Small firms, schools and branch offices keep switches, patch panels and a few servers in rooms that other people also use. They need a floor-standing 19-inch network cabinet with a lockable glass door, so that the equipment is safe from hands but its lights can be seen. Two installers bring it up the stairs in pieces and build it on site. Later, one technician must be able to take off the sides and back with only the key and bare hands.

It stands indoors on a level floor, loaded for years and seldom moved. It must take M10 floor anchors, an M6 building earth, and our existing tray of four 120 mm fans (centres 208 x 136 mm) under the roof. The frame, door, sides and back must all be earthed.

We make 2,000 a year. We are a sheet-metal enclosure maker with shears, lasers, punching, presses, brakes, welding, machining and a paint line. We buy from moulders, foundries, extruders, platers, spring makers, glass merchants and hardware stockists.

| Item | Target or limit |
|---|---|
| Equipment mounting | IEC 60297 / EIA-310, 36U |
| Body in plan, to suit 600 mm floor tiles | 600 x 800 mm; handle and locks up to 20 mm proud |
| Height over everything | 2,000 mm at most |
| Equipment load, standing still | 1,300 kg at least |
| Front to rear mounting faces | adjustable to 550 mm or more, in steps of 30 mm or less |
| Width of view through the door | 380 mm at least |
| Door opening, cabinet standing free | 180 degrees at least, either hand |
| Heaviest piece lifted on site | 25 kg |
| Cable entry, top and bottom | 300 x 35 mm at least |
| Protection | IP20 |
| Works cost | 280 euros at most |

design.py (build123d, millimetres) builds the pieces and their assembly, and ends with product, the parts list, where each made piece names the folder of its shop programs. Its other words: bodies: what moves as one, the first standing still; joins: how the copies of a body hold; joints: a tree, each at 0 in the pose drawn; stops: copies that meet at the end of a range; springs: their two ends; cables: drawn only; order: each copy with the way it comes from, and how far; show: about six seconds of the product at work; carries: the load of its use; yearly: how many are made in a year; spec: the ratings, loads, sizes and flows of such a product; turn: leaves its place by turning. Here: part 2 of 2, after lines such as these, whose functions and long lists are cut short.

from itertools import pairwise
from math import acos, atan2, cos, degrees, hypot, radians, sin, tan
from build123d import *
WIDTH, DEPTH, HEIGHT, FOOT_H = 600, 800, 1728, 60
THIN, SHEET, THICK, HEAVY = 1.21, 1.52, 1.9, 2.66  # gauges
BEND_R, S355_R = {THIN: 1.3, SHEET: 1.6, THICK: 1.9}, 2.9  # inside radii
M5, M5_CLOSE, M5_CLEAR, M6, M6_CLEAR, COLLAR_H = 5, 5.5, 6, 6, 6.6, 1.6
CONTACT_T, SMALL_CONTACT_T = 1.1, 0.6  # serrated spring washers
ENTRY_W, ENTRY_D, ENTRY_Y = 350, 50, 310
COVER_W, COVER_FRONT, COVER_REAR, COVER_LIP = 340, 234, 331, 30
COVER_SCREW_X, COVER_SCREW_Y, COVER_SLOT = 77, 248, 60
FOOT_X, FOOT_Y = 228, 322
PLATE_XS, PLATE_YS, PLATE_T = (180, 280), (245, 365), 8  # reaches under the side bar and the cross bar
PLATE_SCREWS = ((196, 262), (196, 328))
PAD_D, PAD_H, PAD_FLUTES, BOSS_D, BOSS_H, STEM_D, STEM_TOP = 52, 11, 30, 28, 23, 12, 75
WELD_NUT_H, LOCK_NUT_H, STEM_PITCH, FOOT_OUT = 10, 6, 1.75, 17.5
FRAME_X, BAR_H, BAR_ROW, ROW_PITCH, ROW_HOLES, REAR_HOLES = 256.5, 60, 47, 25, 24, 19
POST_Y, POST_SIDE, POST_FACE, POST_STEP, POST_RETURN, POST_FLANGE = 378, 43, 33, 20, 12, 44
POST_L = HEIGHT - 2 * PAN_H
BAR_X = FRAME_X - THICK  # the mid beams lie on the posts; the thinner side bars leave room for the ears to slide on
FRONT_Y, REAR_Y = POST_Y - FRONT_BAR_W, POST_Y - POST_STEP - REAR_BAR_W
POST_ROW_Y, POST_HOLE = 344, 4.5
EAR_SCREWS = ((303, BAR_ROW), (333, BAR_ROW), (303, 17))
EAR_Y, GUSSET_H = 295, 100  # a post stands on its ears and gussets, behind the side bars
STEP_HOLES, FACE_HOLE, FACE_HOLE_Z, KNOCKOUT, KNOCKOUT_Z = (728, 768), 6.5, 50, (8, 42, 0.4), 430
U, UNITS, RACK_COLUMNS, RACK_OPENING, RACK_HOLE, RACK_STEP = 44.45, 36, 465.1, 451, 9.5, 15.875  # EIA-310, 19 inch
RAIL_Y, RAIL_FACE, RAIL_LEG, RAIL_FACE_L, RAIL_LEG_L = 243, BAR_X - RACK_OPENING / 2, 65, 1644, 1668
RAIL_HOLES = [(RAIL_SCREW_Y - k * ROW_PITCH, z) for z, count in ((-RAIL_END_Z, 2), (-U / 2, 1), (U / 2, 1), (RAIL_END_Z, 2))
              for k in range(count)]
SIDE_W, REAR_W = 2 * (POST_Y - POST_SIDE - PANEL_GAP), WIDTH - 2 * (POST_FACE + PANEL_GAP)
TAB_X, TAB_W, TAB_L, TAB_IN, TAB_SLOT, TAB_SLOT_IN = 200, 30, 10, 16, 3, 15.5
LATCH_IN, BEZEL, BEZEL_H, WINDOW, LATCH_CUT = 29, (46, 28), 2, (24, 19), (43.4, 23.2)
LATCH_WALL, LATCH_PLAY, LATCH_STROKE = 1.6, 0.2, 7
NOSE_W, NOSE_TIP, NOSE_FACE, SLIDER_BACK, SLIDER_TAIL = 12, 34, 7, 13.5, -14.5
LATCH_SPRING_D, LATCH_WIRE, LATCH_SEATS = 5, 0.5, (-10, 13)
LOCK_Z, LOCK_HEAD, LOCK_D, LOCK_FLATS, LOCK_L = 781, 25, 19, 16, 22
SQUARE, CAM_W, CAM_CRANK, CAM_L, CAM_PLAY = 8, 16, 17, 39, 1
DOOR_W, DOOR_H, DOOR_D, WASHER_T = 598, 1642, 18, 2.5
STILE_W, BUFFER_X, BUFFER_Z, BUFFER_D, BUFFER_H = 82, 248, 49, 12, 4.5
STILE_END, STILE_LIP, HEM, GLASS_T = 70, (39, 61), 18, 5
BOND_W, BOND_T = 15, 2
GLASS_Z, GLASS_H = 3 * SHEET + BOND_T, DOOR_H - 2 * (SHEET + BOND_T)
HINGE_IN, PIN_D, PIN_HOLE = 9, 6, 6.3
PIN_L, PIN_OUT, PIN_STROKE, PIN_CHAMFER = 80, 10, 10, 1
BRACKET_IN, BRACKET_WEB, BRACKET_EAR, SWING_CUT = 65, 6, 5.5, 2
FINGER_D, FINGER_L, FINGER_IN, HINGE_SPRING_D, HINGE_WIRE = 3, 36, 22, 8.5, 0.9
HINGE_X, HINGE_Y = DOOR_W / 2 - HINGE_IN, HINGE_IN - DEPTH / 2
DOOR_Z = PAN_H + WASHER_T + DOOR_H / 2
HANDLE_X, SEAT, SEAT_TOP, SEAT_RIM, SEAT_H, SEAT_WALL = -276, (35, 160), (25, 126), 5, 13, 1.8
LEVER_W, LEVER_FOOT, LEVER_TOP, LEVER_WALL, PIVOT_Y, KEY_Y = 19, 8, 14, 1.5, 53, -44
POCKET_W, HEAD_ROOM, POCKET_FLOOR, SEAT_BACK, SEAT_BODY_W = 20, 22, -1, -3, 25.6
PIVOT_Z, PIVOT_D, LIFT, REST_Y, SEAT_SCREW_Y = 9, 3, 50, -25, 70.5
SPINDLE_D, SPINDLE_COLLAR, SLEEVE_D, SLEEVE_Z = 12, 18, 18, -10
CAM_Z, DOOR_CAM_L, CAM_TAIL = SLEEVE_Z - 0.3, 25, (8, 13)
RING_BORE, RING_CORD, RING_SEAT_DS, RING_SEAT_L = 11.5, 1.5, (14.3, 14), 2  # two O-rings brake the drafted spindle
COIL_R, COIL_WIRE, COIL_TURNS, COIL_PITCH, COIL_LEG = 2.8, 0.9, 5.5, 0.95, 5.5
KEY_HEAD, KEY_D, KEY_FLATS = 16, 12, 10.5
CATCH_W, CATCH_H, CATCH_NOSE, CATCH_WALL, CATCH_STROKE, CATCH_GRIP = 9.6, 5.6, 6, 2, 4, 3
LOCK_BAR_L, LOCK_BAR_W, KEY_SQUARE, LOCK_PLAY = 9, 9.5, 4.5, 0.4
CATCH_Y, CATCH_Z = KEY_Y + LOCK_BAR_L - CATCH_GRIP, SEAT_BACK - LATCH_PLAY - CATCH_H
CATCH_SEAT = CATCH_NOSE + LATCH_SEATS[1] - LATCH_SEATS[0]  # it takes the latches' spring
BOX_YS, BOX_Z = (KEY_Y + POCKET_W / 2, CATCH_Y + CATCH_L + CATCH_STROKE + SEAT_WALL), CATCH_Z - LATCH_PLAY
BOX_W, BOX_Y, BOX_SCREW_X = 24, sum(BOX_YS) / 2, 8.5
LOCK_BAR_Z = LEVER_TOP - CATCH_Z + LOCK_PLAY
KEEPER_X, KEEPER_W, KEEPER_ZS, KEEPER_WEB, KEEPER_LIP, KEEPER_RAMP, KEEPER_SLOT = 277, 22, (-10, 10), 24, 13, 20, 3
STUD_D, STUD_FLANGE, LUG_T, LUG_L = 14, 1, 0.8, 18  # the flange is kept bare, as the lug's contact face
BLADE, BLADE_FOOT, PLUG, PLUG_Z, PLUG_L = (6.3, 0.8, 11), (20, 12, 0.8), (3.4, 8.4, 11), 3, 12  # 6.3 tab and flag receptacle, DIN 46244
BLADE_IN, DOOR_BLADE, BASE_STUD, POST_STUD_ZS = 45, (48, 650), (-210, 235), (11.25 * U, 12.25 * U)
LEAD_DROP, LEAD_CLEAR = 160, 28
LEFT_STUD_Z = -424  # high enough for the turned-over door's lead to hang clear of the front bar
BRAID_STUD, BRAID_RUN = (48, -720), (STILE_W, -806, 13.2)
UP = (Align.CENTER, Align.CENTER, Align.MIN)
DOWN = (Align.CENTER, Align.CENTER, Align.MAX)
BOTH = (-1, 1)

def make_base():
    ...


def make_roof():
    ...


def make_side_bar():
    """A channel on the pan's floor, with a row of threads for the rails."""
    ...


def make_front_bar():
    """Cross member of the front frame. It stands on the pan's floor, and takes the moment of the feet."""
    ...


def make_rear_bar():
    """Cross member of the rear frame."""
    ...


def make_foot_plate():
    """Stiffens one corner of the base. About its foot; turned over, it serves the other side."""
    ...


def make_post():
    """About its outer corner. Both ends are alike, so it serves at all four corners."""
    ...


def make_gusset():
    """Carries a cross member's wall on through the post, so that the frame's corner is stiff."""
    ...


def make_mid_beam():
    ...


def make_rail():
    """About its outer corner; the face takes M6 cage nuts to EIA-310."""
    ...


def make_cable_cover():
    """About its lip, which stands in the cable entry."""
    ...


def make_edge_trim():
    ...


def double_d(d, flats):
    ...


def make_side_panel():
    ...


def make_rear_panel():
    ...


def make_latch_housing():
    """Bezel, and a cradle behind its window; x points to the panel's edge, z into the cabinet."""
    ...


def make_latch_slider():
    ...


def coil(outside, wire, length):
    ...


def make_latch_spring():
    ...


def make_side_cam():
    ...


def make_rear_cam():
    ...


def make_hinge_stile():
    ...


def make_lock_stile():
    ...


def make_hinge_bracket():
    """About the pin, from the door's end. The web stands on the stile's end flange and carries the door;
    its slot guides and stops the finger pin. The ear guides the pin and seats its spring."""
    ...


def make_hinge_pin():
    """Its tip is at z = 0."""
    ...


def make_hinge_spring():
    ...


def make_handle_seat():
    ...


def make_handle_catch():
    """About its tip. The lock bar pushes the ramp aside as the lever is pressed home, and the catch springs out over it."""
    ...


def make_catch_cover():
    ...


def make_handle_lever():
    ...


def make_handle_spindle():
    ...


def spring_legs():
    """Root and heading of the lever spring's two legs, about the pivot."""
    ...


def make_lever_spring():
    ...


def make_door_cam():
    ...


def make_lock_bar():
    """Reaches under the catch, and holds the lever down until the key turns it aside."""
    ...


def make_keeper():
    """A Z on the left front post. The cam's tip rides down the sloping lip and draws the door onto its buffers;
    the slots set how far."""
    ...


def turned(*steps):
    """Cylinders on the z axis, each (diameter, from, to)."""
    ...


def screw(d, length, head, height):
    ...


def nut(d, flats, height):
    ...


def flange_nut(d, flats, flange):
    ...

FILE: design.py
def make_foot():
    with BuildPart() as foot:
        add(turned((PAD_D, 0, PAD_H), (BOSS_D, PAD_H, BOSS_H), (STEM_D, BOSS_H, STEM_TOP)))
        boss, rim = foot.edges().filter_by(GeomType.CIRCLE).group_by(Axis.Z)[1].sort_by(SortBy.RADIUS)
        fillet(boss, 6)
        fillet(foot.edges().filter_by(lambda e: e.geom_type == GeomType.CIRCLE and e.radius == rim.radius), 2)
        with PolarLocations(PAD_D / 2 + 0.7, PAD_FLUTES):
            Cylinder(1.5, PAD_H, align=UP, mode=Mode.SUBTRACT)
    return foot.part

def lock_barrel(head, head_h, d, flats, length, bore):
    """The head stands out toward -z."""
    with BuildPart() as barrel:
        Cylinder(head / 2, head_h, align=DOWN)
        chamfer(barrel.edges().sort_by(Axis.Z)[0], head_h * 0.6)
        with BuildSketch():
            add(double_d(d, flats))
        extrude(amount=length)
        Hole(bore / 2 + 0.05)
    return barrel.part


def lock_plug(head_h, bore, length):
    with BuildPart() as plug:
        add(turned((bore, -head_h, length)))
        with Locations((0, 0, -head_h)):
            Box(1.5, bore * 0.6, 4, align=UP, mode=Mode.SUBTRACT)
    return plug.part


def make_panel_plug():
    with BuildPart() as plug:
        add([lock_plug(3, 12, LOCK_L), turned((14, LOCK_L - 2, LOCK_L))])
        with Locations((0, 0, LOCK_L)):
            Box(SQUARE, SQUARE, THICK - 0.1, align=UP)
        with Locations((0, 0, LOCK_L + THICK)):
            Hole(M5 / 2, 10)
    return plug.part


def make_handle_plug():
    length, back = LEVER_TOP - POCKET_FLOOR, LOCK_BAR_Z
    with BuildPart() as plug:
        add([lock_plug(1, 8, length), turned((7, length, back))])
        with Locations((0, 0, back)):
            Box(KEY_SQUARE, KEY_SQUARE, SHEET - 0.1, align=UP)
        with Locations((0, 0, back + SHEET)):
            Hole(1.5, 8)
    return plug.part


def make_buffer():
    with BuildPart() as buffer:
        Cone(BUFFER_D / 2 - 1, BUFFER_D / 2, BUFFER_H, align=DOWN)
    return buffer.part


def make_lug():
    with BuildPart() as lug:
        with BuildSketch():
            Circle(4.75)
            Rectangle(4, LUG_L, align=(Align.CENTER, Align.MIN))
            Circle(2.65, mode=Mode.SUBTRACT)
        extrude(amount=LUG_T)
        with Locations(Pos(0, LUG_L, 2.5) * Rot(90, 0, 0)):
            Cylinder(2.4, 8, align=UP)
    return lug.part


def make_blade():
    width, thickness, height = BLADE
    with BuildPart() as blade:
        Box(*BLADE_FOOT, align=UP)
        Box(thickness, width, height, align=UP)
    return blade.part


def make_plug():
    with BuildPart() as plug:
        with Locations((0, 0, PLUG_Z)):
            Box(*PLUG, align=UP)
        with Locations(Pos(0, 0, PLUG_Z + PLUG[2]) * Rot(90, 0, 0)):
            Cylinder(2.6, PLUG_L, align=UP)
        add(make_blade(), mode=Mode.SUBTRACT)
    return plug.part


def make_pane():
    with BuildPart() as pane:
        Box(DOOR_W - 2 * (STILE_W - HEM), GLASS_T, GLASS_H, align=(Align.CENTER, Align.MIN, Align.CENTER))
    return pane.part


def make_bead():
    """The adhesive between a stile's hem and the pane; its ends bed the pane on the toes of the end flanges."""
    with BuildPart() as bead:
        Box(BOND_W, GLASS_H + 2 * BOND_T, BOND_T + GLASS_T, align=(Align.MIN, Align.CENTER, Align.MAX))
        Box(BOND_W, GLASS_H, GLASS_T, align=(Align.MIN, Align.CENTER, Align.MAX), mode=Mode.SUBTRACT)
    return bead.part


def frame(origin, x_dir, z_dir):
    return Plane(origin, x_dir, z_dir).location


# Places
INWARD, OVER = Rot(0, 90, 0), Rot(180, 0, 0)
BASE = Pos(0, 0, FOOT_H)
ROOF = BASE * Pos(0, 0, HEIGHT) * Rot(0, 180, 0)
MIDDLE = BASE * Pos(0, 0, HEIGHT / 2)
PANS, HALVES = (BASE, ROOF), (Rot(0, 0, 0), Rot(0, 0, 180))
CORNERS = [MIDDLE * Rot(*turn) for turn in ((0, 0, 0), (0, 180, 0), (180, 0, 0), (0, 0, 180))]
FEET = list(GridLocations(2 * FOOT_X, 2 * FOOT_Y, 2, 2))
PLATES = [BASE * foot * Pos(0, 0, -PLATE_T / 2) * Rot(*turn)
          for foot, turn in zip(FEET, ((0, 0, 180), (0, 180, 0), (180, 0, 0), (0, 0, 0)))]
FOOT_NUT_Z = FOOT_H - PLATE_T - WELD_NUT_H - LOCK_NUT_H
GUSSETS = [c * Pos(-WIDTH / 2, -y - SHEET / 2, s * HEIGHT / 2) * Rot(-s * 90, 0, 0)
           for c, y in zip(CORNERS, (FRONT_Y, FRONT_Y, REAR_Y, REAR_Y)) for s in BOTH]
TRIMS = [p * place for p in PANS for place in (Pos(0, COVER_REAR - THIN / 2, COVER_LIP),
                                               Pos(0, ENTRY_Y + ENTRY_D / 2, SHEET / 2) * Rot(90, 0, 0))]
PANELS = [MIDDLE * frame((-WIDTH / 2, 0, 0), (0, 1, 0), (1, 0, 0)), MIDDLE * frame((WIDTH / 2, 0, 0), (0, -1, 0), (-1, 0, 0)),
          MIDDLE * frame((0, POST_Y, 0), (1, 0, 0), (0, -1, 0))]
PANEL_WS = (SIDE_W, SIDE_W, REAR_W)
LATCHES = [p * half * Pos(w / 2 - LATCH_IN, 0, 0) for p, w in zip(PANELS, PANEL_WS) for half in HALVES]
LOCKS = [p * Pos(0, LOCK_Z, 0) for p in PANELS]
LOCK_RANGES = ([0, 180], [0, 180], [-180, 0])
DOOR = BASE * Pos(0, -DEPTH / 2, DOOR_Z)
HINGE_STILE = DOOR * frame((DOOR_W / 2, 0, 0), (-1, 0, 0), (0, 1, 0))
LOCK_STILE = DOOR * frame((-DOOR_W / 2, 0, 0), (1, 0, 0), (0, 1, 0))
HANDLE = DOOR * frame((HANDLE_X, 0, 0), (1, 0, 0), (0, -1, 0))
SPINDLE, PIVOT = HANDLE * Pos(0, PIVOT_Y, 0), HANDLE * Pos(0, PIVOT_Y, PIVOT_Z)
KEY = HANDLE * Pos(0, KEY_Y, LEVER_TOP) * OVER
CATCH = HANDLE * Pos(0, CATCH_Y, CATCH_Z)
RINGS = [SPINDLE * Pos(0, 0, z) for z in (POCKET_FLOOR - RING_SEAT_L / 2, SLEEVE_Z + RING_SEAT_L / 2)]
SEAT_SCREWS = [HANDLE * Pos(0, s * SEAT_SCREW_Y, -SHEET) * OVER for s in BOTH]
SEAT_SCREWS += [HANDLE * Pos(s * BOX_SCREW_X, BOX_Y, BOX_Z - SHEET) * OVER for s in BOTH]
LATCH_SPRINGS = [p * Pos(LATCH_SEATS[0], 0, (NOSE_FACE + SLIDER_BACK) / 2) * INWARD for p in LATCHES]
LATCH_SPRINGS += [CATCH * Pos(0, CATCH_SEAT, CATCH_H / 2) * Rot(90, 0, 0)]
KEEPER = MIDDLE * frame((-KEEPER_X, -POST_Y, 0), (1, 0, 0), (0, -1, 0))
HINGES = [HINGE_STILE * frame((HINGE_IN, s * DOOR_H / 2, HINGE_IN), (1, 0, 0), (0, s, 0)) for s in BOTH]
FINGERS = [hinge * Pos(-HINGE_IN / 2, 0, -FINGER_IN) * INWARD for hinge in HINGES]
BLADES = [p * Pos(s * (w / 2 - BLADE_IN), POST_STUD_ZS[0], THIN) for p, w, s in zip(PANELS, PANEL_WS, (1, -1, 1))]
BLADES += [HINGE_STILE * Pos(*DOOR_BLADE, SHEET)]
STUDS = [MIDDLE * frame((s * FRAME_X, POST_ROW_Y, POST_STUD_ZS[k]), (0, s, 0), (-s, 0, 0)) for s, k in ((-1, 0), (1, 0), (1, 1))]
STUDS += [MIDDLE * frame((WIDTH / 2 - POST_FACE, POST_STEP / 2 - POST_Y, STEP_HOLES[1]), (0, 1, 0), (-1, 0, 0)),
          HINGE_STILE * Pos(*BRAID_STUD, SHEET) * HALVES[1], LOCK_STILE * Pos(BRAID_STUD[0], -BRAID_STUD[1], SHEET)]
LUGS = [stud * Pos(0, 0, STUD_FLANGE) for stud in STUDS]

# The last stud holds only its nut until the door is hinged on the left
STUDS += [MIDDLE * frame((POST_FACE - WIDTH / 2, POST_STEP / 2 - POST_Y, LEFT_STUD_Z), (0, -1, 0), (1, 0, 0))]
STUD_NUTS = [lug * Pos(0, 0, LUG_T) for lug in LUGS] + [STUDS[-1] * Pos(0, 0, STUD_FLANGE)]
EARTH_STUD = BASE * Pos(*BASE_STUD, SHEET)

CAM_WASHERS = [lock * Pos(0, 0, LOCK_L + THICK) for lock in LOCKS] + [SPINDLE * Pos(0, 0, CAM_Z - HEAVY) * OVER]
COVER_WASHERS = [p * Pos(s * COVER_SCREW_X, COVER_SCREW_Y, -THIN) * OVER for p in PANS for s in BOTH]
SCREWS = {  # where the heads bear
    "Post": [p * half * Pos(-BAR_X, s * y, z) * INWARD for p in PANS for half in HALVES for s in BOTH for y, z in EAR_SCREWS],
    "Beam": [c * Pos(-BAR_X, -POST_ROW_Y, s * U / 2) * INWARD for c in CORNERS for s in BOTH],
    "Rail": [MIDDLE * half * Pos(THICK - BAR_X, s * y, z) * INWARD for y, z in RAIL_HOLES for half in HALVES for s in BOTH],
    "Plate": [BASE * Pos(sx * x, sy * y, SHEET) for sx in BOTH for sy in BOTH for x, y in PLATE_SCREWS],
    "Keeper": [KEEPER * Pos(0, z, THICK) for z in KEEPER_ZS],
    "Cover": [p * Pos(0, 0, CONTACT_T) for p in COVER_WASHERS],
}

if __name__ == "__main__":
    m5_short, m5, m6 = screw(M5, 8, 9.5, 2.75), screw(M5, 10, 9.5, 2.75), screw(M6, 10, 10.5, 3.3)
    m5_nut, contact, gusset = flange_nut(M5, 8, 11.8), coil(12, 3.45, CONTACT_T), make_gusset()
    side_bar, front_bar, rear_bar, plate = make_side_bar(), make_front_bar(), make_rear_bar(), make_foot_plate()
    post, beam, rail, cover, trim = make_post(), make_mid_beam(), make_rail(), make_cable_cover(), make_edge_trim()
    side_panel, side_cam, housing, slider = make_side_panel(), make_side_cam(), make_latch_housing(), make_latch_slider()
    latch_spring, bracket, pin, hinge_spring = make_latch_spring(), make_hinge_bracket(), make_hinge_pin(), make_hinge_spring()
    foot, buffer, lug, panel_plug = make_foot(), make_buffer(), make_lug(), make_panel_plug()
    assembly = Compound(children=[
        BASE * make_base(),  # Base-1
        ROOF * make_roof(),  # Roof-1
        *[p * half * Pos(BAR_X, 0, 0) * side_bar for p in PANS for half in HALVES],  # Side bar
        *[p * Rot(0, 0, -90) * Pos(FRONT_Y, 0, 0) * front_bar for p in PANS],  # Front bar
        *[p * Rot(0, 0, 90) * Pos(REAR_Y, 0, 0) * rear_bar for p in PANS],  # Rear bar
        *[place * plate for place in PLATES],  # Foot plate
        *[place * m6 for place in SCREWS["Plate"]],  # Plate screw
        *[f * Pos(0, 0, FOOT_NUT_Z + LOCK_NUT_H) * nut(STEM_D, 19, WELD_NUT_H) for f in FEET],  # Weld nut
        *[f * Pos(0, 0, FOOT_NUT_Z) * nut(STEM_D, 18, LOCK_NUT_H) for f in FEET],  # Foot nut
        *[f * foot for f in FEET],  # Foot
        *[p * Pos(0, COVER_REAR, 0) * cover for p in PANS],  # Cable cover
        *[place * trim for place in TRIMS],  # Edge trim
        *[place * contact for place in COVER_WASHERS],  # Cover washer
        *[place * m5 for place in SCREWS["Cover"]],  # Cover screw
        *[c * Pos(-WIDTH / 2, -POST_Y, 0) * post for c in CORNERS],  # Post
        *[place * gusset for place in GUSSETS],  # Gusset
        *[place * m6 for place in SCREWS["Post"]],  # Post screw
        *[MIDDLE * half * Pos(BAR_X, 0, 0) * beam for half in HALVES],  # Mid beam
        *[place * m6 for place in SCREWS["Beam"]],  # Beam screw
        *[c * Pos(-BAR_X, -RAIL_Y, 0) * rail for c in CORNERS],  # Rail
        *[place * m6 for place in SCREWS["Rail"]],  # Rail screw
        KEEPER * make_keeper(),  # Keeper-1
        *[place * m5 for place in SCREWS["Keeper"]],  # Keeper screw
        *[p * Pos(s * BUFFER_X, -POST_Y, BUFFER_Z) * Rot(-90, 0, 0) * buffer for p in PANS for s in BOTH],  # Buffer
        *[p * side_panel for p in PANELS[:2]],  # Side panel
        PANELS[2] * make_rear_panel(),  # Rear panel-1
        *[p * housing for p in LATCHES],  # Latch housing
        *[p * slider for p in LATCHES],  # Latch slider
        *[place * latch_spring for place in LATCH_SPRINGS],  # Latch spring
        *[p * lock_barrel(LOCK_HEAD, 3, LOCK_D, LOCK_FLATS, LOCK_L - 2, 12) for p in LOCKS],  # Panel lock
        *[p * panel_plug for p in LOCKS],  # Panel lock plug
        *[p * Pos(0, 0, THIN) * nut(LOCK_D, 22, 3.5) for p in LOCKS],  # Panel lock nut
        *[p * Pos(0, 0, LOCK_L) * side_cam for p in LOCKS[:2]],  # Side cam
        LOCKS[2] * Pos(0, 0, LOCK_L) * HALVES[1] * make_rear_cam(),  # Rear cam-1
        *[place * contact for place in CAM_WASHERS],  # Cam washer
        *[place * Pos(0, 0, CONTACT_T) * m5_short for place in CAM_WASHERS],  # Cam screw
        HINGE_STILE * make_hinge_stile(),  # Hinge stile-1
        LOCK_STILE * make_lock_stile(),  # Lock stile-1
        DOOR * Pos(0, GLASS_Z, 0) * make_pane(),  # Pane-1
        *[p * Pos(STILE_W - HEM, 0, GLASS_Z + GLASS_T) * make_bead() for p in (HINGE_STILE, LOCK_STILE)],  # Glazing bead
        *[h * bracket for h in HINGES],  # Hinge bracket
        *[h * Pos(0, 0, PIN_OUT) * pin for h in HINGES],  # Hinge pin
        *[h * Pos(0, 0, -BRACKET_IN) * hinge_spring for h in HINGES],  # Hinge spring
        *[place * turned((FINGER_D, 0, FINGER_L)) for place in FINGERS],  # Finger pin
        HINGES[0] * coil(16, 4.8, WASHER_T),  # Hinge washer-1
        HANDLE * make_handle_seat(),  # Handle seat-1
        *[place * screw(2.9, 8, 5.5, 2.4) for place in SEAT_SCREWS],  # Seat screw
        CATCH * make_handle_catch(),  # Handle catch-1
        HANDLE * Pos(0, BOX_Y, BOX_Z - SHEET) * make_catch_cover(),  # Catch cover-1
        *[place * Torus((RING_BORE + RING_CORD) / 2, RING_CORD / 2) for place in RINGS],  # Spindle O-ring
        HANDLE * make_handle_lever(),  # Handle lever-1
        SPINDLE * make_handle_spindle(),  # Handle spindle-1
        PIVOT * INWARD * Pos(0, 0, -9) * turned((PIVOT_D, 0, 18)),  # Lever pin-1
        PIVOT * make_lever_spring(),  # Lever spring-1
        SPINDLE * Pos(0, 0, CAM_Z) * HALVES[1] * make_door_cam(),  # Door cam-1
        KEY * lock_barrel(KEY_HEAD, 1, KEY_D, KEY_FLATS, LEVER_TOP - POCKET_FLOOR, 8),  # Handle lock-1
        KEY * make_handle_plug(),  # Handle lock plug-1
        KEY * Pos(0, 0, LEVER_TOP - LEVER_FOOT) * nut(KEY_D, 15, 3),  # Handle lock nut-1
        KEY * Pos(0, 0, LOCK_BAR_Z) * make_lock_bar(),  # Lock bar-1
        KEY * Pos(0, 0, LOCK_BAR_Z + SHEET) * coil(8, 2.45, SMALL_CONTACT_T),  # Lock bar washer-1
        KEY * Pos(0, 0, LOCK_BAR_Z + SHEET + SMALL_CONTACT_T) * screw(3, 6, 5.7, 1.65),  # Lock bar screw-1
        *[p * turned((STUD_D, 0, STUD_FLANGE), (M5, STUD_FLANGE, 10)) for p in STUDS],  # Lead stud
        *[p * lug for p in LUGS],  # Earth lug
        *[place * m5_nut for place in STUD_NUTS],  # Stud nut
        *[place * make_blade() for place in BLADES],  # Earth tab
        *[place * make_plug() for place in BLADES],  # Earth plug
        EARTH_STUD * turned((STUD_D, 0, STUD_FLANGE), (6, STUD_FLANGE, 16)),  # Earth stud-1
        EARTH_STUD * Pos(0, 0, STUD_FLANGE) * flange_nut(6, 10, 14.2),  # Earth nut-1
    ])

GREY, ZINC, BLACK = "#d9dadb paint", "zinc steel", "black plastic"
DC01, S355, SPRING = "steel DC01", "structural steel S355", "spring steel"
MADE = {
    (DC01, GREY): ["Base", "Roof", "Side bar", "Front bar", "Rear bar", "Post", "Gusset", "Cable cover", "Side panel",
                   "Rear panel", "Hinge stile", "Lock stile", "Hinge bracket"],
    ("galvanised steel DX51D", ZINC): ["Mid beam", "Rail"],
    (DC01, ZINC): ["Lock bar", "Catch cover"],
    (S355, ZINC): ["Keeper", "Door cam", "Side cam", "Rear cam"],
    (S355, GREY): ["Foot plate"],
    ("free-cutting steel 11SMnPb30", ZINC): ["Hinge pin"],
    ("stainless steel 304", "stainless steel"): ["Hinge spring", "Latch spring"],
    (SPRING, "steel"): ["Lever spring"],
    ("PA6", BLACK): ["Latch housing"],
    ("acetal (POM)", BLACK): ["Latch slider", "Handle catch"],
    ("PA6-GF30", "#2c2c2e plastic"): ["Handle seat"],
    ("zinc", "#2c2c2e paint"): ["Handle lever"],
    ("zinc", "zinc"): ["Handle spindle"],
    ("rubber EPDM", "black rubber"): ["Edge trim"],
}


def bought(name, material, finish, *threads):
    """Each thread is (male, diameter, pitch, from z, to z)."""
    return {"bought": name, "material": material, "finish": finish,
            "threads": [{"male": m, "d": d, "pitch": p, "from": [0, 0, a], "to": [0, 0, b]} for m, d, p, a, b in threads]}


def copies(name, *numbers):
    return [f"{name}-{n}" for n in numbers]


def each(name, count):
    return copies(name, *range(1, count + 1))


def at(place, x=0, y=0, z=0):
    return [round(v, 3) for v in (place * Pos(x, y, z)).position]


def way(place, x=0, y=0, z=0):
    """A direction or a move of a place's own frame, in the product's."""
    return [round(b - a, 3) for a, b in zip(at(place), at(place, x, y, z))]


def put(names, place, x=0, y=0, z=0, **more):
    """A step: the copies come from (x, y, z) of the place's frame."""
    travel = hypot(x, y, z)
    return {"put": [names] if isinstance(names, str) else names, "from": way(place, x / travel, y / travel, z / travel),
            "travel": travel} | more


def screws(name, *numbers):
    """Screws under the roof go in through the open back."""
    heads = {f"{name} screw-{n}": SCREWS[name][n - 1] for n in numbers or range(1, len(SCREWS[name]) + 1)}
    return [{"put": [copy], "path": [way(head, z=60), [0, 0, -80], [0, DEPTH, 0]]}
            if head.position.Z > HEIGHT and name != "Cover" else put(copy, head, z=20) for copy, head in heads.items()]


def lug_end(body, lug, sign):
    return [body, at(lug, 0, LUG_L, 2.5), way(lug, y=sign)]


PANEL_NAMES, EARTH_POINT, EARTH_TAB = ("left", "right", "rear"), ("Lead stud", "Earth lug", "Stud nut"), ("Earth tab", "Earth plug")
PANEL_COPIES, CAM_COPIES = ("Side panel-1", "Side panel-2", "Rear panel-1"), ("Side cam-1", "Side cam-2", "Rear cam-1")
POST_R, HEEL_R = BEND_R[SHEET] + SHEET, BEND_R[THIN] + THIN
CORNER = (WIDTH / 2 - POST_R - HINGE_X, POST_R - POST_Y - HINGE_Y)  # the open door meets this corner of the post
DOOR_OPEN = round(180 + degrees(acos((HINGE_IN + POST_R) / hypot(*CORNER)) - atan2(*CORNER)), 1)
LATCH_TILT = 35  # a latch goes in nose first
SLOT_EDGE = (HEEL_R + SHEET, TAB_SLOT_IN + TAB_SLOT / 2 - HEEL_R)  # a panel tips until its tabs meet this edge of their slots
PANEL_TIP = round(degrees(acos((TAB_IN - HEEL_R) / hypot(*SLOT_EDGE)) - atan2(*SLOT_EDGE)), 1)

bodies = {
    "frame": [],
    "door": ["Hinge stile-1", "Lock stile-1", "Pane-1", *each("Glazing bead", 2), *each("Hinge bracket", 2),
             *each("Hinge spring", 2), "Handle seat-1", *each("Seat screw", 4), *each("Spindle O-ring", 2), "Latch spring-7",
             "Catch cover-1", *[f"{part}-4" for part in EARTH_TAB], *[f"{part}-{n}" for part in EARTH_POINT for n in (5, 6)]],
    "catch": ["Handle catch-1"],
    "spindle": ["Handle spindle-1", "Door cam-1", "Cam washer-4", "Cam screw-4", "Lever spring-1"],
    "lever": ["Handle lever-1", "Lever pin-1", "Handle lock-1", "Handle lock nut-1"],
    "key plug": ["Handle lock plug-1", "Lock bar-1", "Lock bar washer-1", "Lock bar screw-1"],
}
joints = [
    {"name": "door", "type": "hinge", "on": "frame", "moves": "door", "at": at(HINGES[0]), "axis": [0, 0, 1],
     "range": [0, DOOR_OPEN], "after": {"lift": LIFT, "turn": 90}, "holds_by": "hand"},
    {"name": "turn", "type": "hinge", "on": "door", "moves": "spindle", "at": at(SPINDLE), "axis": [0, -1, 0],
     "range": [0, 90], "after": {"lift": LIFT}, "holds_by": ["Spindle O-ring-1", "Handle spindle-1"]},
    {"name": "lift", "type": "hinge", "on": "spindle", "moves": "lever", "at": at(PIVOT), "axis": [-1, 0, 0],
     "range": [0, LIFT], "after": {"key": 90}},
    {"name": "key", "type": "hinge", "on": "lever", "moves": "key plug", "at": at(KEY), "axis": [0, 1, 0], "range": [0, 90]},
    {"name": "catch", "type": "slide", "on": "door", "moves": "catch", "at": at(CATCH), "axis": [0, 0, 1],
     "range": [0, CATCH_STROKE]},
]
stops = [{"joint": joint, "at": value, "between": pair} for joint, value, *pair in (
    ("door", 0, "Lock stile-1", "Buffer-1"), ("door", DOOR_OPEN, "Hinge stile-1", "Post-2"),
    ("turn", 0, "Door cam-1", "Handle seat-1"), ("turn", 90, "Door cam-1", "Handle seat-1"),
    ("lift", 0, "Handle lever-1", "Handle seat-1"), ("lift", LIFT, "Handle lever-1", "Handle spindle-1"),
    ("catch", 0, "Handle catch-1", "Handle seat-1"), ("catch", CATCH_STROKE, "Handle catch-1", "Handle seat-1"))]
springs = [{"copy": "Lever spring-1", **{end: [body, at(PIVOT, *(root + heading * COIL_LEG))] for end, body, (root, heading) in
                                         zip(("from", "to"), ("lever", "spindle"), spring_legs())}},
           {"copy": "Latch spring-7", "from": ["door", at(CATCH, 0, CATCH_SEAT, CATCH_H / 2)],
            "to": ["catch", at(CATCH, 0, CATCH_NOSE, CATCH_H / 2)]}]
joins = [[f"Side bar-{n}", "Base-1" if n < 3 else "Roof-1", "weld"] for n in range(1, 5)]  # MIG stitches
for n in range(1, 5):  # the end frames are MIG-welded in a jig, and so are the weld nuts
    members = each("Front bar" if n < 3 else "Rear bar", 2) + copies("Gusset", 2 * n - 1, 2 * n)
    joins += [[name, f"Post-{n}", "weld"] for name in members] + [[f"Weld nut-{n}", f"Foot plate-{n}", "weld"]]
joins += [[f"Lead stud-{n}", sheet, "weld"]  # stud welds
          for n, sheet in enumerate((*copies("Post", 3, 4, 4, 2), "Hinge stile-1", "Lock stile-1", "Post-1"), 1)]
for n, sheet in enumerate((*PANEL_COPIES, "Hinge stile-1"), 1):
    joins += [[f"Earth tab-{n}", sheet, "weld"], [f"Earth plug-{n}", f"Earth tab-{n}", "clamp"]]
joins += [["Earth stud-1", "Base-1", "weld"], *[[name, "Hinge stile-1", "weld"] for name in each("Hinge bracket", 2)]]
joins += [[f"Buffer-{n}", f"Front bar-{(n + 1) // 2}", "glue"] for n in range(1, 5)]

joins += [[f"Edge trim-{n}", sheet, "clamp"] for n, sheet in enumerate(("Cable cover-1", "Base-1", "Cable cover-2", "Roof-1"), 1)]
joins += [[f"Glazing bead-{n}", side, "glue"] for n, sheet in enumerate(("Hinge stile-1", "Lock stile-1"), 1)
          for side in (sheet, "Pane-1")]
joins += [["Lever pin-1", "Handle lever-1", "press"]]

for n, (name, hinge) in enumerate(zip(("lower pin", "upper pin"), HINGES), 1):
    bodies[name] = [f"Hinge pin-{n}", f"Finger pin-{n}"]
    joins.append([*bodies[name], "press"])
    joints.append({"name": name, "type": "slide", "on": "door", "moves": name, "at": at(hinge), "axis": way(hinge, z=-1),
                   "range": [0, PIN_STROKE]})
    stops += [{"joint": name, "at": end, "between": [f"Finger pin-{n}", f"Hinge bracket-{n}"]} for end in (0, PIN_STROKE)]
    springs.append({"copy": f"Hinge spring-{n}", "from": ["door", at(hinge, z=-BRACKET_IN)],
                    "to": [name, at(hinge, z=-FINGER_IN - FINGER_D / 2)]})

# The lock nut is run down first. The range is that of levelling: beyond it a foot unscrews altogether
FOOT_IN = (FOOT_NUT_Z - BOSS_H) / STEM_PITCH * 360
for n, place in enumerate(FEET, 1):
    foot_body, nut_body, jam = f"foot {n}", f"foot nut {n}", [f"Foot nut-{n}", f"Weld nut-{n}"]
    bodies[foot_body], bodies[nut_body] = [f"Foot-{n}"], jam[:1]
    thread = {"type": "screw", "at": at(place), "axis": [0, 0, 1], "pitch": STEM_PITCH, "holds_by": jam}
    joints += [{"name": foot_body, "on": "frame", "moves": foot_body, **thread, "after": {nut_body: -FOOT_IN},
                "range": [-FOOT_OUT / STEM_PITCH * 360, FOOT_IN]},
               {"name": nut_body, "on": foot_body, "moves": nut_body, **thread, "range": [-FOOT_IN, 0]}]

COVER_RANGE = [(M5 - M5_CLEAR) / 2, COVER_REAR - HEEL_R - ENTRY_Y + ENTRY_D / 2]
for n, (name, place) in enumerate(zip(("Base", "Roof"), PANS), 1):  # it slides once its two screws are slackened
    body, sheet = f"{name.lower()} cover", f"Cable cover-{n}"
    bodies[body] = [sheet, f"Edge trim-{2 * n - 1}"]
    joints.append({"name": body, "type": "slide", "on": "frame", "moves": body, "at": at(place, y=COVER_SCREW_Y),
                   "axis": [0, -1, 0], "range": COVER_RANGE, "holds_by": [f"Cover washer-{2 * n}", sheet]})
    stops += [{"joint": body, "at": end, "between": [sheet, other]}
              for end, other in zip(COVER_RANGE, (f"Cover screw-{2 * n}", f"{name}-1"))]

panel_steps = []
for n, (name, place, sheet, cam, turns) in enumerate(zip(PANEL_NAMES, PANELS, PANEL_COPIES, CAM_COPIES, LOCK_RANGES), 1):
    body, lock, pair = f"{name} panel", f"{name} lock", (2 * n - 1, 2 * n)
    bodies[body] = [sheet, *copies("Latch housing", *pair), *copies("Latch spring", *pair),
                    *[f"{part}-{n}" for part in ("Panel lock", "Panel lock nut", *EARTH_TAB)]]
    bodies[lock] = [f"Panel lock plug-{n}", cam, f"Cam washer-{n}", f"Cam screw-{n}"]
    # A panel has no hinge and no stay: held by its latches, it tips on its lower edge and is lifted off its tabs
    heel = {"at": at(place, 0, HEEL_R - POST_L / 2, HEEL_R), "axis": way(place, x=-1)}
    joints += [{"name": body, "type": "hinge", "on": "frame", "moves": body, **heel, "range": [0, PANEL_TIP],
                "after": {lock: turns[1]} | {f"latch {k}": LATCH_STROKE for k in pair}, "holds_by": "hand"},
               {"name": lock, "type": "hinge", "on": body, "moves": lock, "at": at(LOCKS[n - 1]), "axis": way(place, z=1),
                "range": turns, "holds_by": [f"Panel lock plug-{n}", f"Panel lock-{n}"]}]
    stops.append({"joint": body, "at": PANEL_TIP, "between": [sheet, "Base-1"]})
    steps = [{"put": [sheet]}, *[put(f"{part}-{n}", place, z=30) for part in EARTH_TAB],
             put([f"Panel lock-{n}", f"Panel lock plug-{n}"], place, z=-40), put(f"Panel lock nut-{n}", place, z=40)]
    hang = [{"put": [f"@{body}"], "turn": heel | {"angle": 8}, "path": [way(place, 0, 14, -2), way(place, z=-100)]}]
    if name == "rear":
        steps += [put(part, place, z=40) for part in bodies[lock][1:]]
    else:
        hang += [{"put": [part], "path": [way(place, z=100), [0, 0, -100], [0, DEPTH, 0]]} for part in bodies[lock][1:]]
    for k in pair:
        latch, seat = f"latch {k}", LATCHES[k - 1]
        bodies[latch] = [f"Latch slider-{k}"]
        joins.append([f"Latch housing-{k}", sheet, "snap"])
        joints.append({"name": latch, "type": "slide", "on": body, "moves": latch, "at": at(seat), "axis": way(seat, x=-1),
                       "range": [0, LATCH_STROKE]})
        stops += [{"joint": latch, "at": 0, "between": [f"Latch slider-{k}", sheet]},
                  {"joint": latch, "at": LATCH_STROKE, "between": [f"Latch slider-{k}", f"Latch housing-{k}"]}]
        springs.append({"copy": f"Latch spring-{k}", **{end: [b, at(seat, x, 0, (NOSE_FACE + SLIDER_BACK) / 2)] for end, b, x in
                                                        zip(("from", "to"), (body, latch), LATCH_SEATS)}})
        hang += [{"group": latch, "steps": [{"put": [f"Latch housing-{k}"]}, put(f"Latch spring-{k}", seat, x=30),
                                            put(f"Latch slider-{k}", seat, x=45)]},
                 {"put": [f"@{latch}"], "turn": {"at": at(seat, BEZEL[0] / 2), "axis": way(seat, y=-1), "angle": LATCH_TILT},
                  "path": [way(seat, -40 * cos(radians(LATCH_TILT)), 0, -40 * sin(radians(LATCH_TILT)))]}]
    panel_steps += [{"group": body, "steps": steps}, *hang]


def pan_steps(n, name, place):
    return [{"put": [f"{name}-1"]}, put(copies("Side bar", 2 * n - 1, 2 * n), place, z=70)]


def cover_steps(n, place):
    return [{"put": [f"Edge trim-{2 * n}"], "path": [[0, -15, 0], way(place, z=-30)]}, put(f"Cable cover-{n}", place, z=-50),
            put(copies("Cover washer", 2 * n - 1, 2 * n), place, z=-20), *screws("Cover", 2 * n - 1, 2 * n),
            put(f"Edge trim-{2 * n - 1}", place, z=40)]


def frame_steps(name, left, right, *studs):
    gussets = lambda n: [put(f"Gusset-{k}", GUSSETS[k - 1], y=-GUSSET_H - 10) for k in (2 * n - 1, 2 * n)]
    steps = [{"put": [f"Post-{left}"]}, *gussets(left), put(each(f"{name} bar", 2), BASE, x=40),
             put(f"Post-{right}", BASE, x=60), *gussets(right),
             *[put(f"{part}-{n}", STUDS[n - 1], z=30) for part in EARTH_POINT for n in studs
               if part != "Earth lug" or n <= len(LUGS)]]
    return [{"group": f"{name} frame", "steps": steps}, put(f"@{name} frame", BASE, z=70)]


def plate_steps(n):
    return [{"group": f"plate {n}", "steps": [{"put": [f"Foot plate-{n}"]}, put(f"Weld nut-{n}", BASE, z=-20)]},
            put(f"@plate {n}", BASE, z=-20), *screws("Plate", 2 * n - 1, 2 * n)]


def glazed(name, stile, sign=1):
    """Pane and bead go in under the lips of a stile's end flanges."""
    return {"put": [name], "path": [way(stile, z=3 * sign), way(stile, x=30 * sign), way(stile, z=40 * sign)]}


door_steps = [
    {"put": ["Hinge stile-1"]},
    put(each("Hinge bracket", 2), HINGE_STILE, z=30),
    put(["Lead stud-5", "Earth tab-4"], HINGE_STILE, z=30), put(["Earth lug-5", "Earth plug-4"], HINGE_STILE, z=30),
    put("Stud nut-5", HINGE_STILE, z=30), put(each("Hinge spring", 2), HINGE_STILE, z=30),
    *[put(f"Hinge pin-{n}", hinge, z=PIN_L) for n, hinge in enumerate(HINGES, 1)],
    {"put": each("Finger pin", 2), "path": [way(HINGE_STILE, x=15), way(HINGE_STILE, z=30)]},
    glazed("Glazing bead-1", HINGE_STILE), glazed("Pane-1", HINGE_STILE),
    {"group": "lock stile", "steps": [{"put": ["Lock stile-1"]}, *[put(f"{part}-6", LOCK_STILE, z=30) for part in EARTH_POINT],
                                      glazed("Glazing bead-2", LOCK_STILE)]},
    glazed("@lock stile", LOCK_STILE, -1),
    put("Handle seat-1", HANDLE, z=30), put(each("Seat screw", 2), HANDLE, z=-30),
    *[put(name, HANDLE, z=-30) for name in ("Handle catch-1", "Latch spring-7", "Catch cover-1", copies("Seat screw", 3, 4))],
    put("Spindle O-ring-1", HANDLE, z=30), put("Spindle O-ring-2", HANDLE, z=-30),
    {"group": "lever", "steps": [
        {"put": ["Handle lever-1"]}, put(["Handle lock-1", "Handle lock plug-1"], HANDLE, z=30),
        put("Handle lock nut-1", HANDLE, z=-30), put("Lever spring-1", HANDLE, z=-20),
        put("Handle spindle-1", HANDLE, z=-20), put("Lever pin-1", HANDLE, x=25)]},
    put("@lever", HANDLE, z=40),
    *[put(name, HANDLE, z=-30) for name in ("Door cam-1", "Cam washer-4", "Cam screw-4", *bodies["key plug"][1:])],
]
order = [
    *pan_steps(1, "Base", BASE), put("Earth stud-1", BASE, z=70), put("Earth nut-1", BASE, z=70),
    *[step for n in range(1, 5) for step in plate_steps(n)],
    put(each("Foot nut", 4), BASE, z=-20), put(each("Foot", 4), BASE, z=-80), *cover_steps(1, BASE),
    *frame_steps("Front", 1, 2, 4, 7), *frame_steps("Rear", 3, 4, 1, 2, 3), *screws("Post", *range(1, 13)),
    put("Mid beam-1", BASE, x=-60), put("Mid beam-2", BASE, x=60), *screws("Beam"),
    put(each("Rail", 4), BASE, z=HEIGHT), *screws("Rail", *range(1, 17)),
    put(each("Buffer", 4), BASE, y=-30), put("Hinge washer-1", BASE, z=30),
    put("Keeper-1", KEEPER, z=40), *screws("Keeper"),
    {"group": "door", "steps": door_steps},
    {"put": ["@door"], "path": [[0, 0, KEEPER_LIP], [0, -60, 0]]},
    {"group": "roof", "steps": [*pan_steps(2, "Roof", ROOF), *cover_steps(2, ROOF)]},
    put("@roof", BASE, z=70), *screws("Post", *range(13, 25)), *screws("Rail", *range(17, 25)),
    *panel_steps,
]
cables = []  # earth leads of 4 mm2 hang in loops; each pulls off its tab by hand, with the panel tipped or the door open
for body, blade, lug in zip(("left panel", "right panel", "rear panel", "door"), BLADES, LUGS):
    start, end = Vector(at(blade, 0, -PLUG_L, PLUG_Z + PLUG[2])), Vector(at(lug, 0, LUG_L, LEAD_CLEAR))
    near, far = [Vector(p.X, p.Y, start.Z - LEAD_DROP) for p in (start, end)]
    bottom, across = (near + far) / 2 - Vector(0, 0, (far - near).length / 2), (far - near).normalized()
    cables.append({"d": 4, "finish": "#7fae2a plastic", "through": [
        [body, list(start), [0, 0, -1]], [body, list(near), [0, 0, -1]], ["frame", list(bottom), list(across)],
        ["frame", list(far), [0, 0, 1]], lug_end("frame", lug, -1)]})
x, y, z = BRAID_RUN  # a braid along the pane's lower edge earths the lock stile
cables.append({"d": 3, "finish": "tin", "through": [
    lug_end("door", LUGS[4], 1), ["door", at(HINGE_STILE, x, y, z), [-1, 0, 0]],
    ["door", at(LOCK_STILE, x, -y, z), [-1, 0, 0]], lug_end("door", LUGS[5], -1)]})

product = {
    "name": "36U floor cabinet with glass door",
    "yearly": 2000,
    "pieces": {name: {"folder": name.lower().replace(" ", "_"), "material": material, "finish": finish}
               for (material, finish), names in MADE.items() for name in names} | {
        f"{name} screw": {"bought": "ISO7380 " + dict(Keeper="M5x10", Cover="M5x10", Cam="M5x8").get(name, "M6x10"),
                          "finish": ZINC} for name in (*SCREWS, "Cam")} | {
        f"{name} washer": bought(f"serrated conical spring washer NF E 25-511 {size}", SPRING, ZINC)
        for name, size in (("Cover", "M5"), ("Cam", "M5"), ("Lock bar", "M3"))} | {
        "Seat screw": {"bought": "TAPPING 2.9x8"},
        "Foot nut": {"bought": "ISO4035 M12"},
        "Stud nut": bought("serrated flange nut DIN 6923 M5", "steel", ZINC, (False, M5, 0.8, 0, M5)),
        "Earth nut": bought("serrated flange nut DIN 6923 M6", "steel", ZINC, (False, 6, 1, 0, 6)),
        "Lever pin": bought("spring pin ISO 8752 3 x 18", SPRING, ZINC),
        "Hinge washer": bought("nylon washer 6.4 x 16 x 2.5", "PA6", "white plastic"),
        "Spindle O-ring": {"bought": "ORING 11.5x1.5", "material": "rubber NBR"},
        "Buffer": {"bought": "FOOT 12x4.5", "finish": "white rubber"},
        "Finger pin": bought("spring pin ISO 8752 3 x 36", SPRING, ZINC),
        "Pane": bought("tempered glass 5 mm, grey tinted, edges ground, 470 x 1635", "glass", "#14181e clear"),
        "Glazing bead": bought("polyurethane glazing adhesive, bead 15 x 2", "polyurethane", BLACK) | {"grams": 60},
        "Foot": bought("levelling foot M12, 52 mm pad, 10 kN", "steel", BLACK,
                       (True, STEM_D, STEM_PITCH, BOSS_H, STEM_TOP)) | {"grams": 110},
        "Weld nut": bought("weld nut DIN 929 M12", "mild steel S235", GREY, (False, STEM_D, STEM_PITCH, 0, WELD_NUT_H)),
        "Lead stud": bought("flanged earthing weld stud M5 x 10", "mild steel S235", "copper", (True, M5, 0.8, STUD_FLANGE, 10)),
        "Earth stud": bought("flanged earthing weld stud M6 x 16", "mild steel S235", "copper", (True, 6, 1, STUD_FLANGE, 16)),
        "Earth tab": bought("earthing weld tab 6.3 x 0.8", "mild steel S235", "copper"),
        "Earth plug": bought("flag receptacle 6.3, spring clip, 4 mm2", "brass C260", "tin"),
        "Earth lug": bought("ring terminal M5, 4 mm2", "copper", "tin"),
        "Panel lock": bought("keyed cam lock 19 mm", "zinc", "chrome", (True, LOCK_D, 1, 0, LOCK_L - 2)),
        "Panel lock plug": bought("keyed cam lock 19 mm", "zinc", "chrome",
                                  (False, M5, 0.8, LOCK_L + THICK - 0.1, LOCK_L + THICK - 10)),
        "Panel lock nut": bought("cam lock nut M19 x 1", "steel", ZINC, (False, LOCK_D, 1, 0, 3.5)),
        "Handle lock": bought("keyed cam lock 12 mm", "zinc", "chrome", (True, KEY_D, 1, 0, LEVER_TOP - POCKET_FLOOR)),
        "Handle lock plug": bought("keyed cam lock 12 mm", "zinc", "chrome",
                                   (False, 3, 0.5, LOCK_BAR_Z - 6.4, LOCK_BAR_Z + 1.4)),
        "Lock bar screw": {"bought": "ISO7380 M3x6", "finish": ZINC},
        "Handle lock nut": bought("cam lock nut M12 x 1", "steel", ZINC, (False, KEY_D, 1, 0, 3)),
    },
    "bodies": bodies, "joins": joins, "joints": joints, "stops": stops, "springs": springs, "order": order,
    "cables": cables,
    "carries": [{"on": each("Rail", 4), "newtons": 14700}],
    "show": [{"move": {"key": 90}, "seconds": 0.5}, {"move": {"lift": LIFT}, "seconds": 0.5},
             {"move": {"turn": 90}, "seconds": 0.7}, {"move": {"door": 120}, "seconds": 2},
             {"move": {"left lock": 180}, "seconds": 0.7},
             {"move": {"latch 1": LATCH_STROKE, "latch 2": LATCH_STROKE}, "seconds": 0.5},
             {"move": {"left panel": 10}, "seconds": 1.2}],
    # The size leaves out the heads of the panels' locks and of the cover's screws
    "spec": {"size": [WIDTH, DEPTH + LEVER_TOP + 1, HEIGHT + FOOT_H], "grams": 93000, "ip": 20, "rated_kg": 1500,
             "mates": [["Rail-1", "rack 19 posts"], ["Rail-3", "rack 19 posts"], ["Earth stud-1", "M6"]]},
}
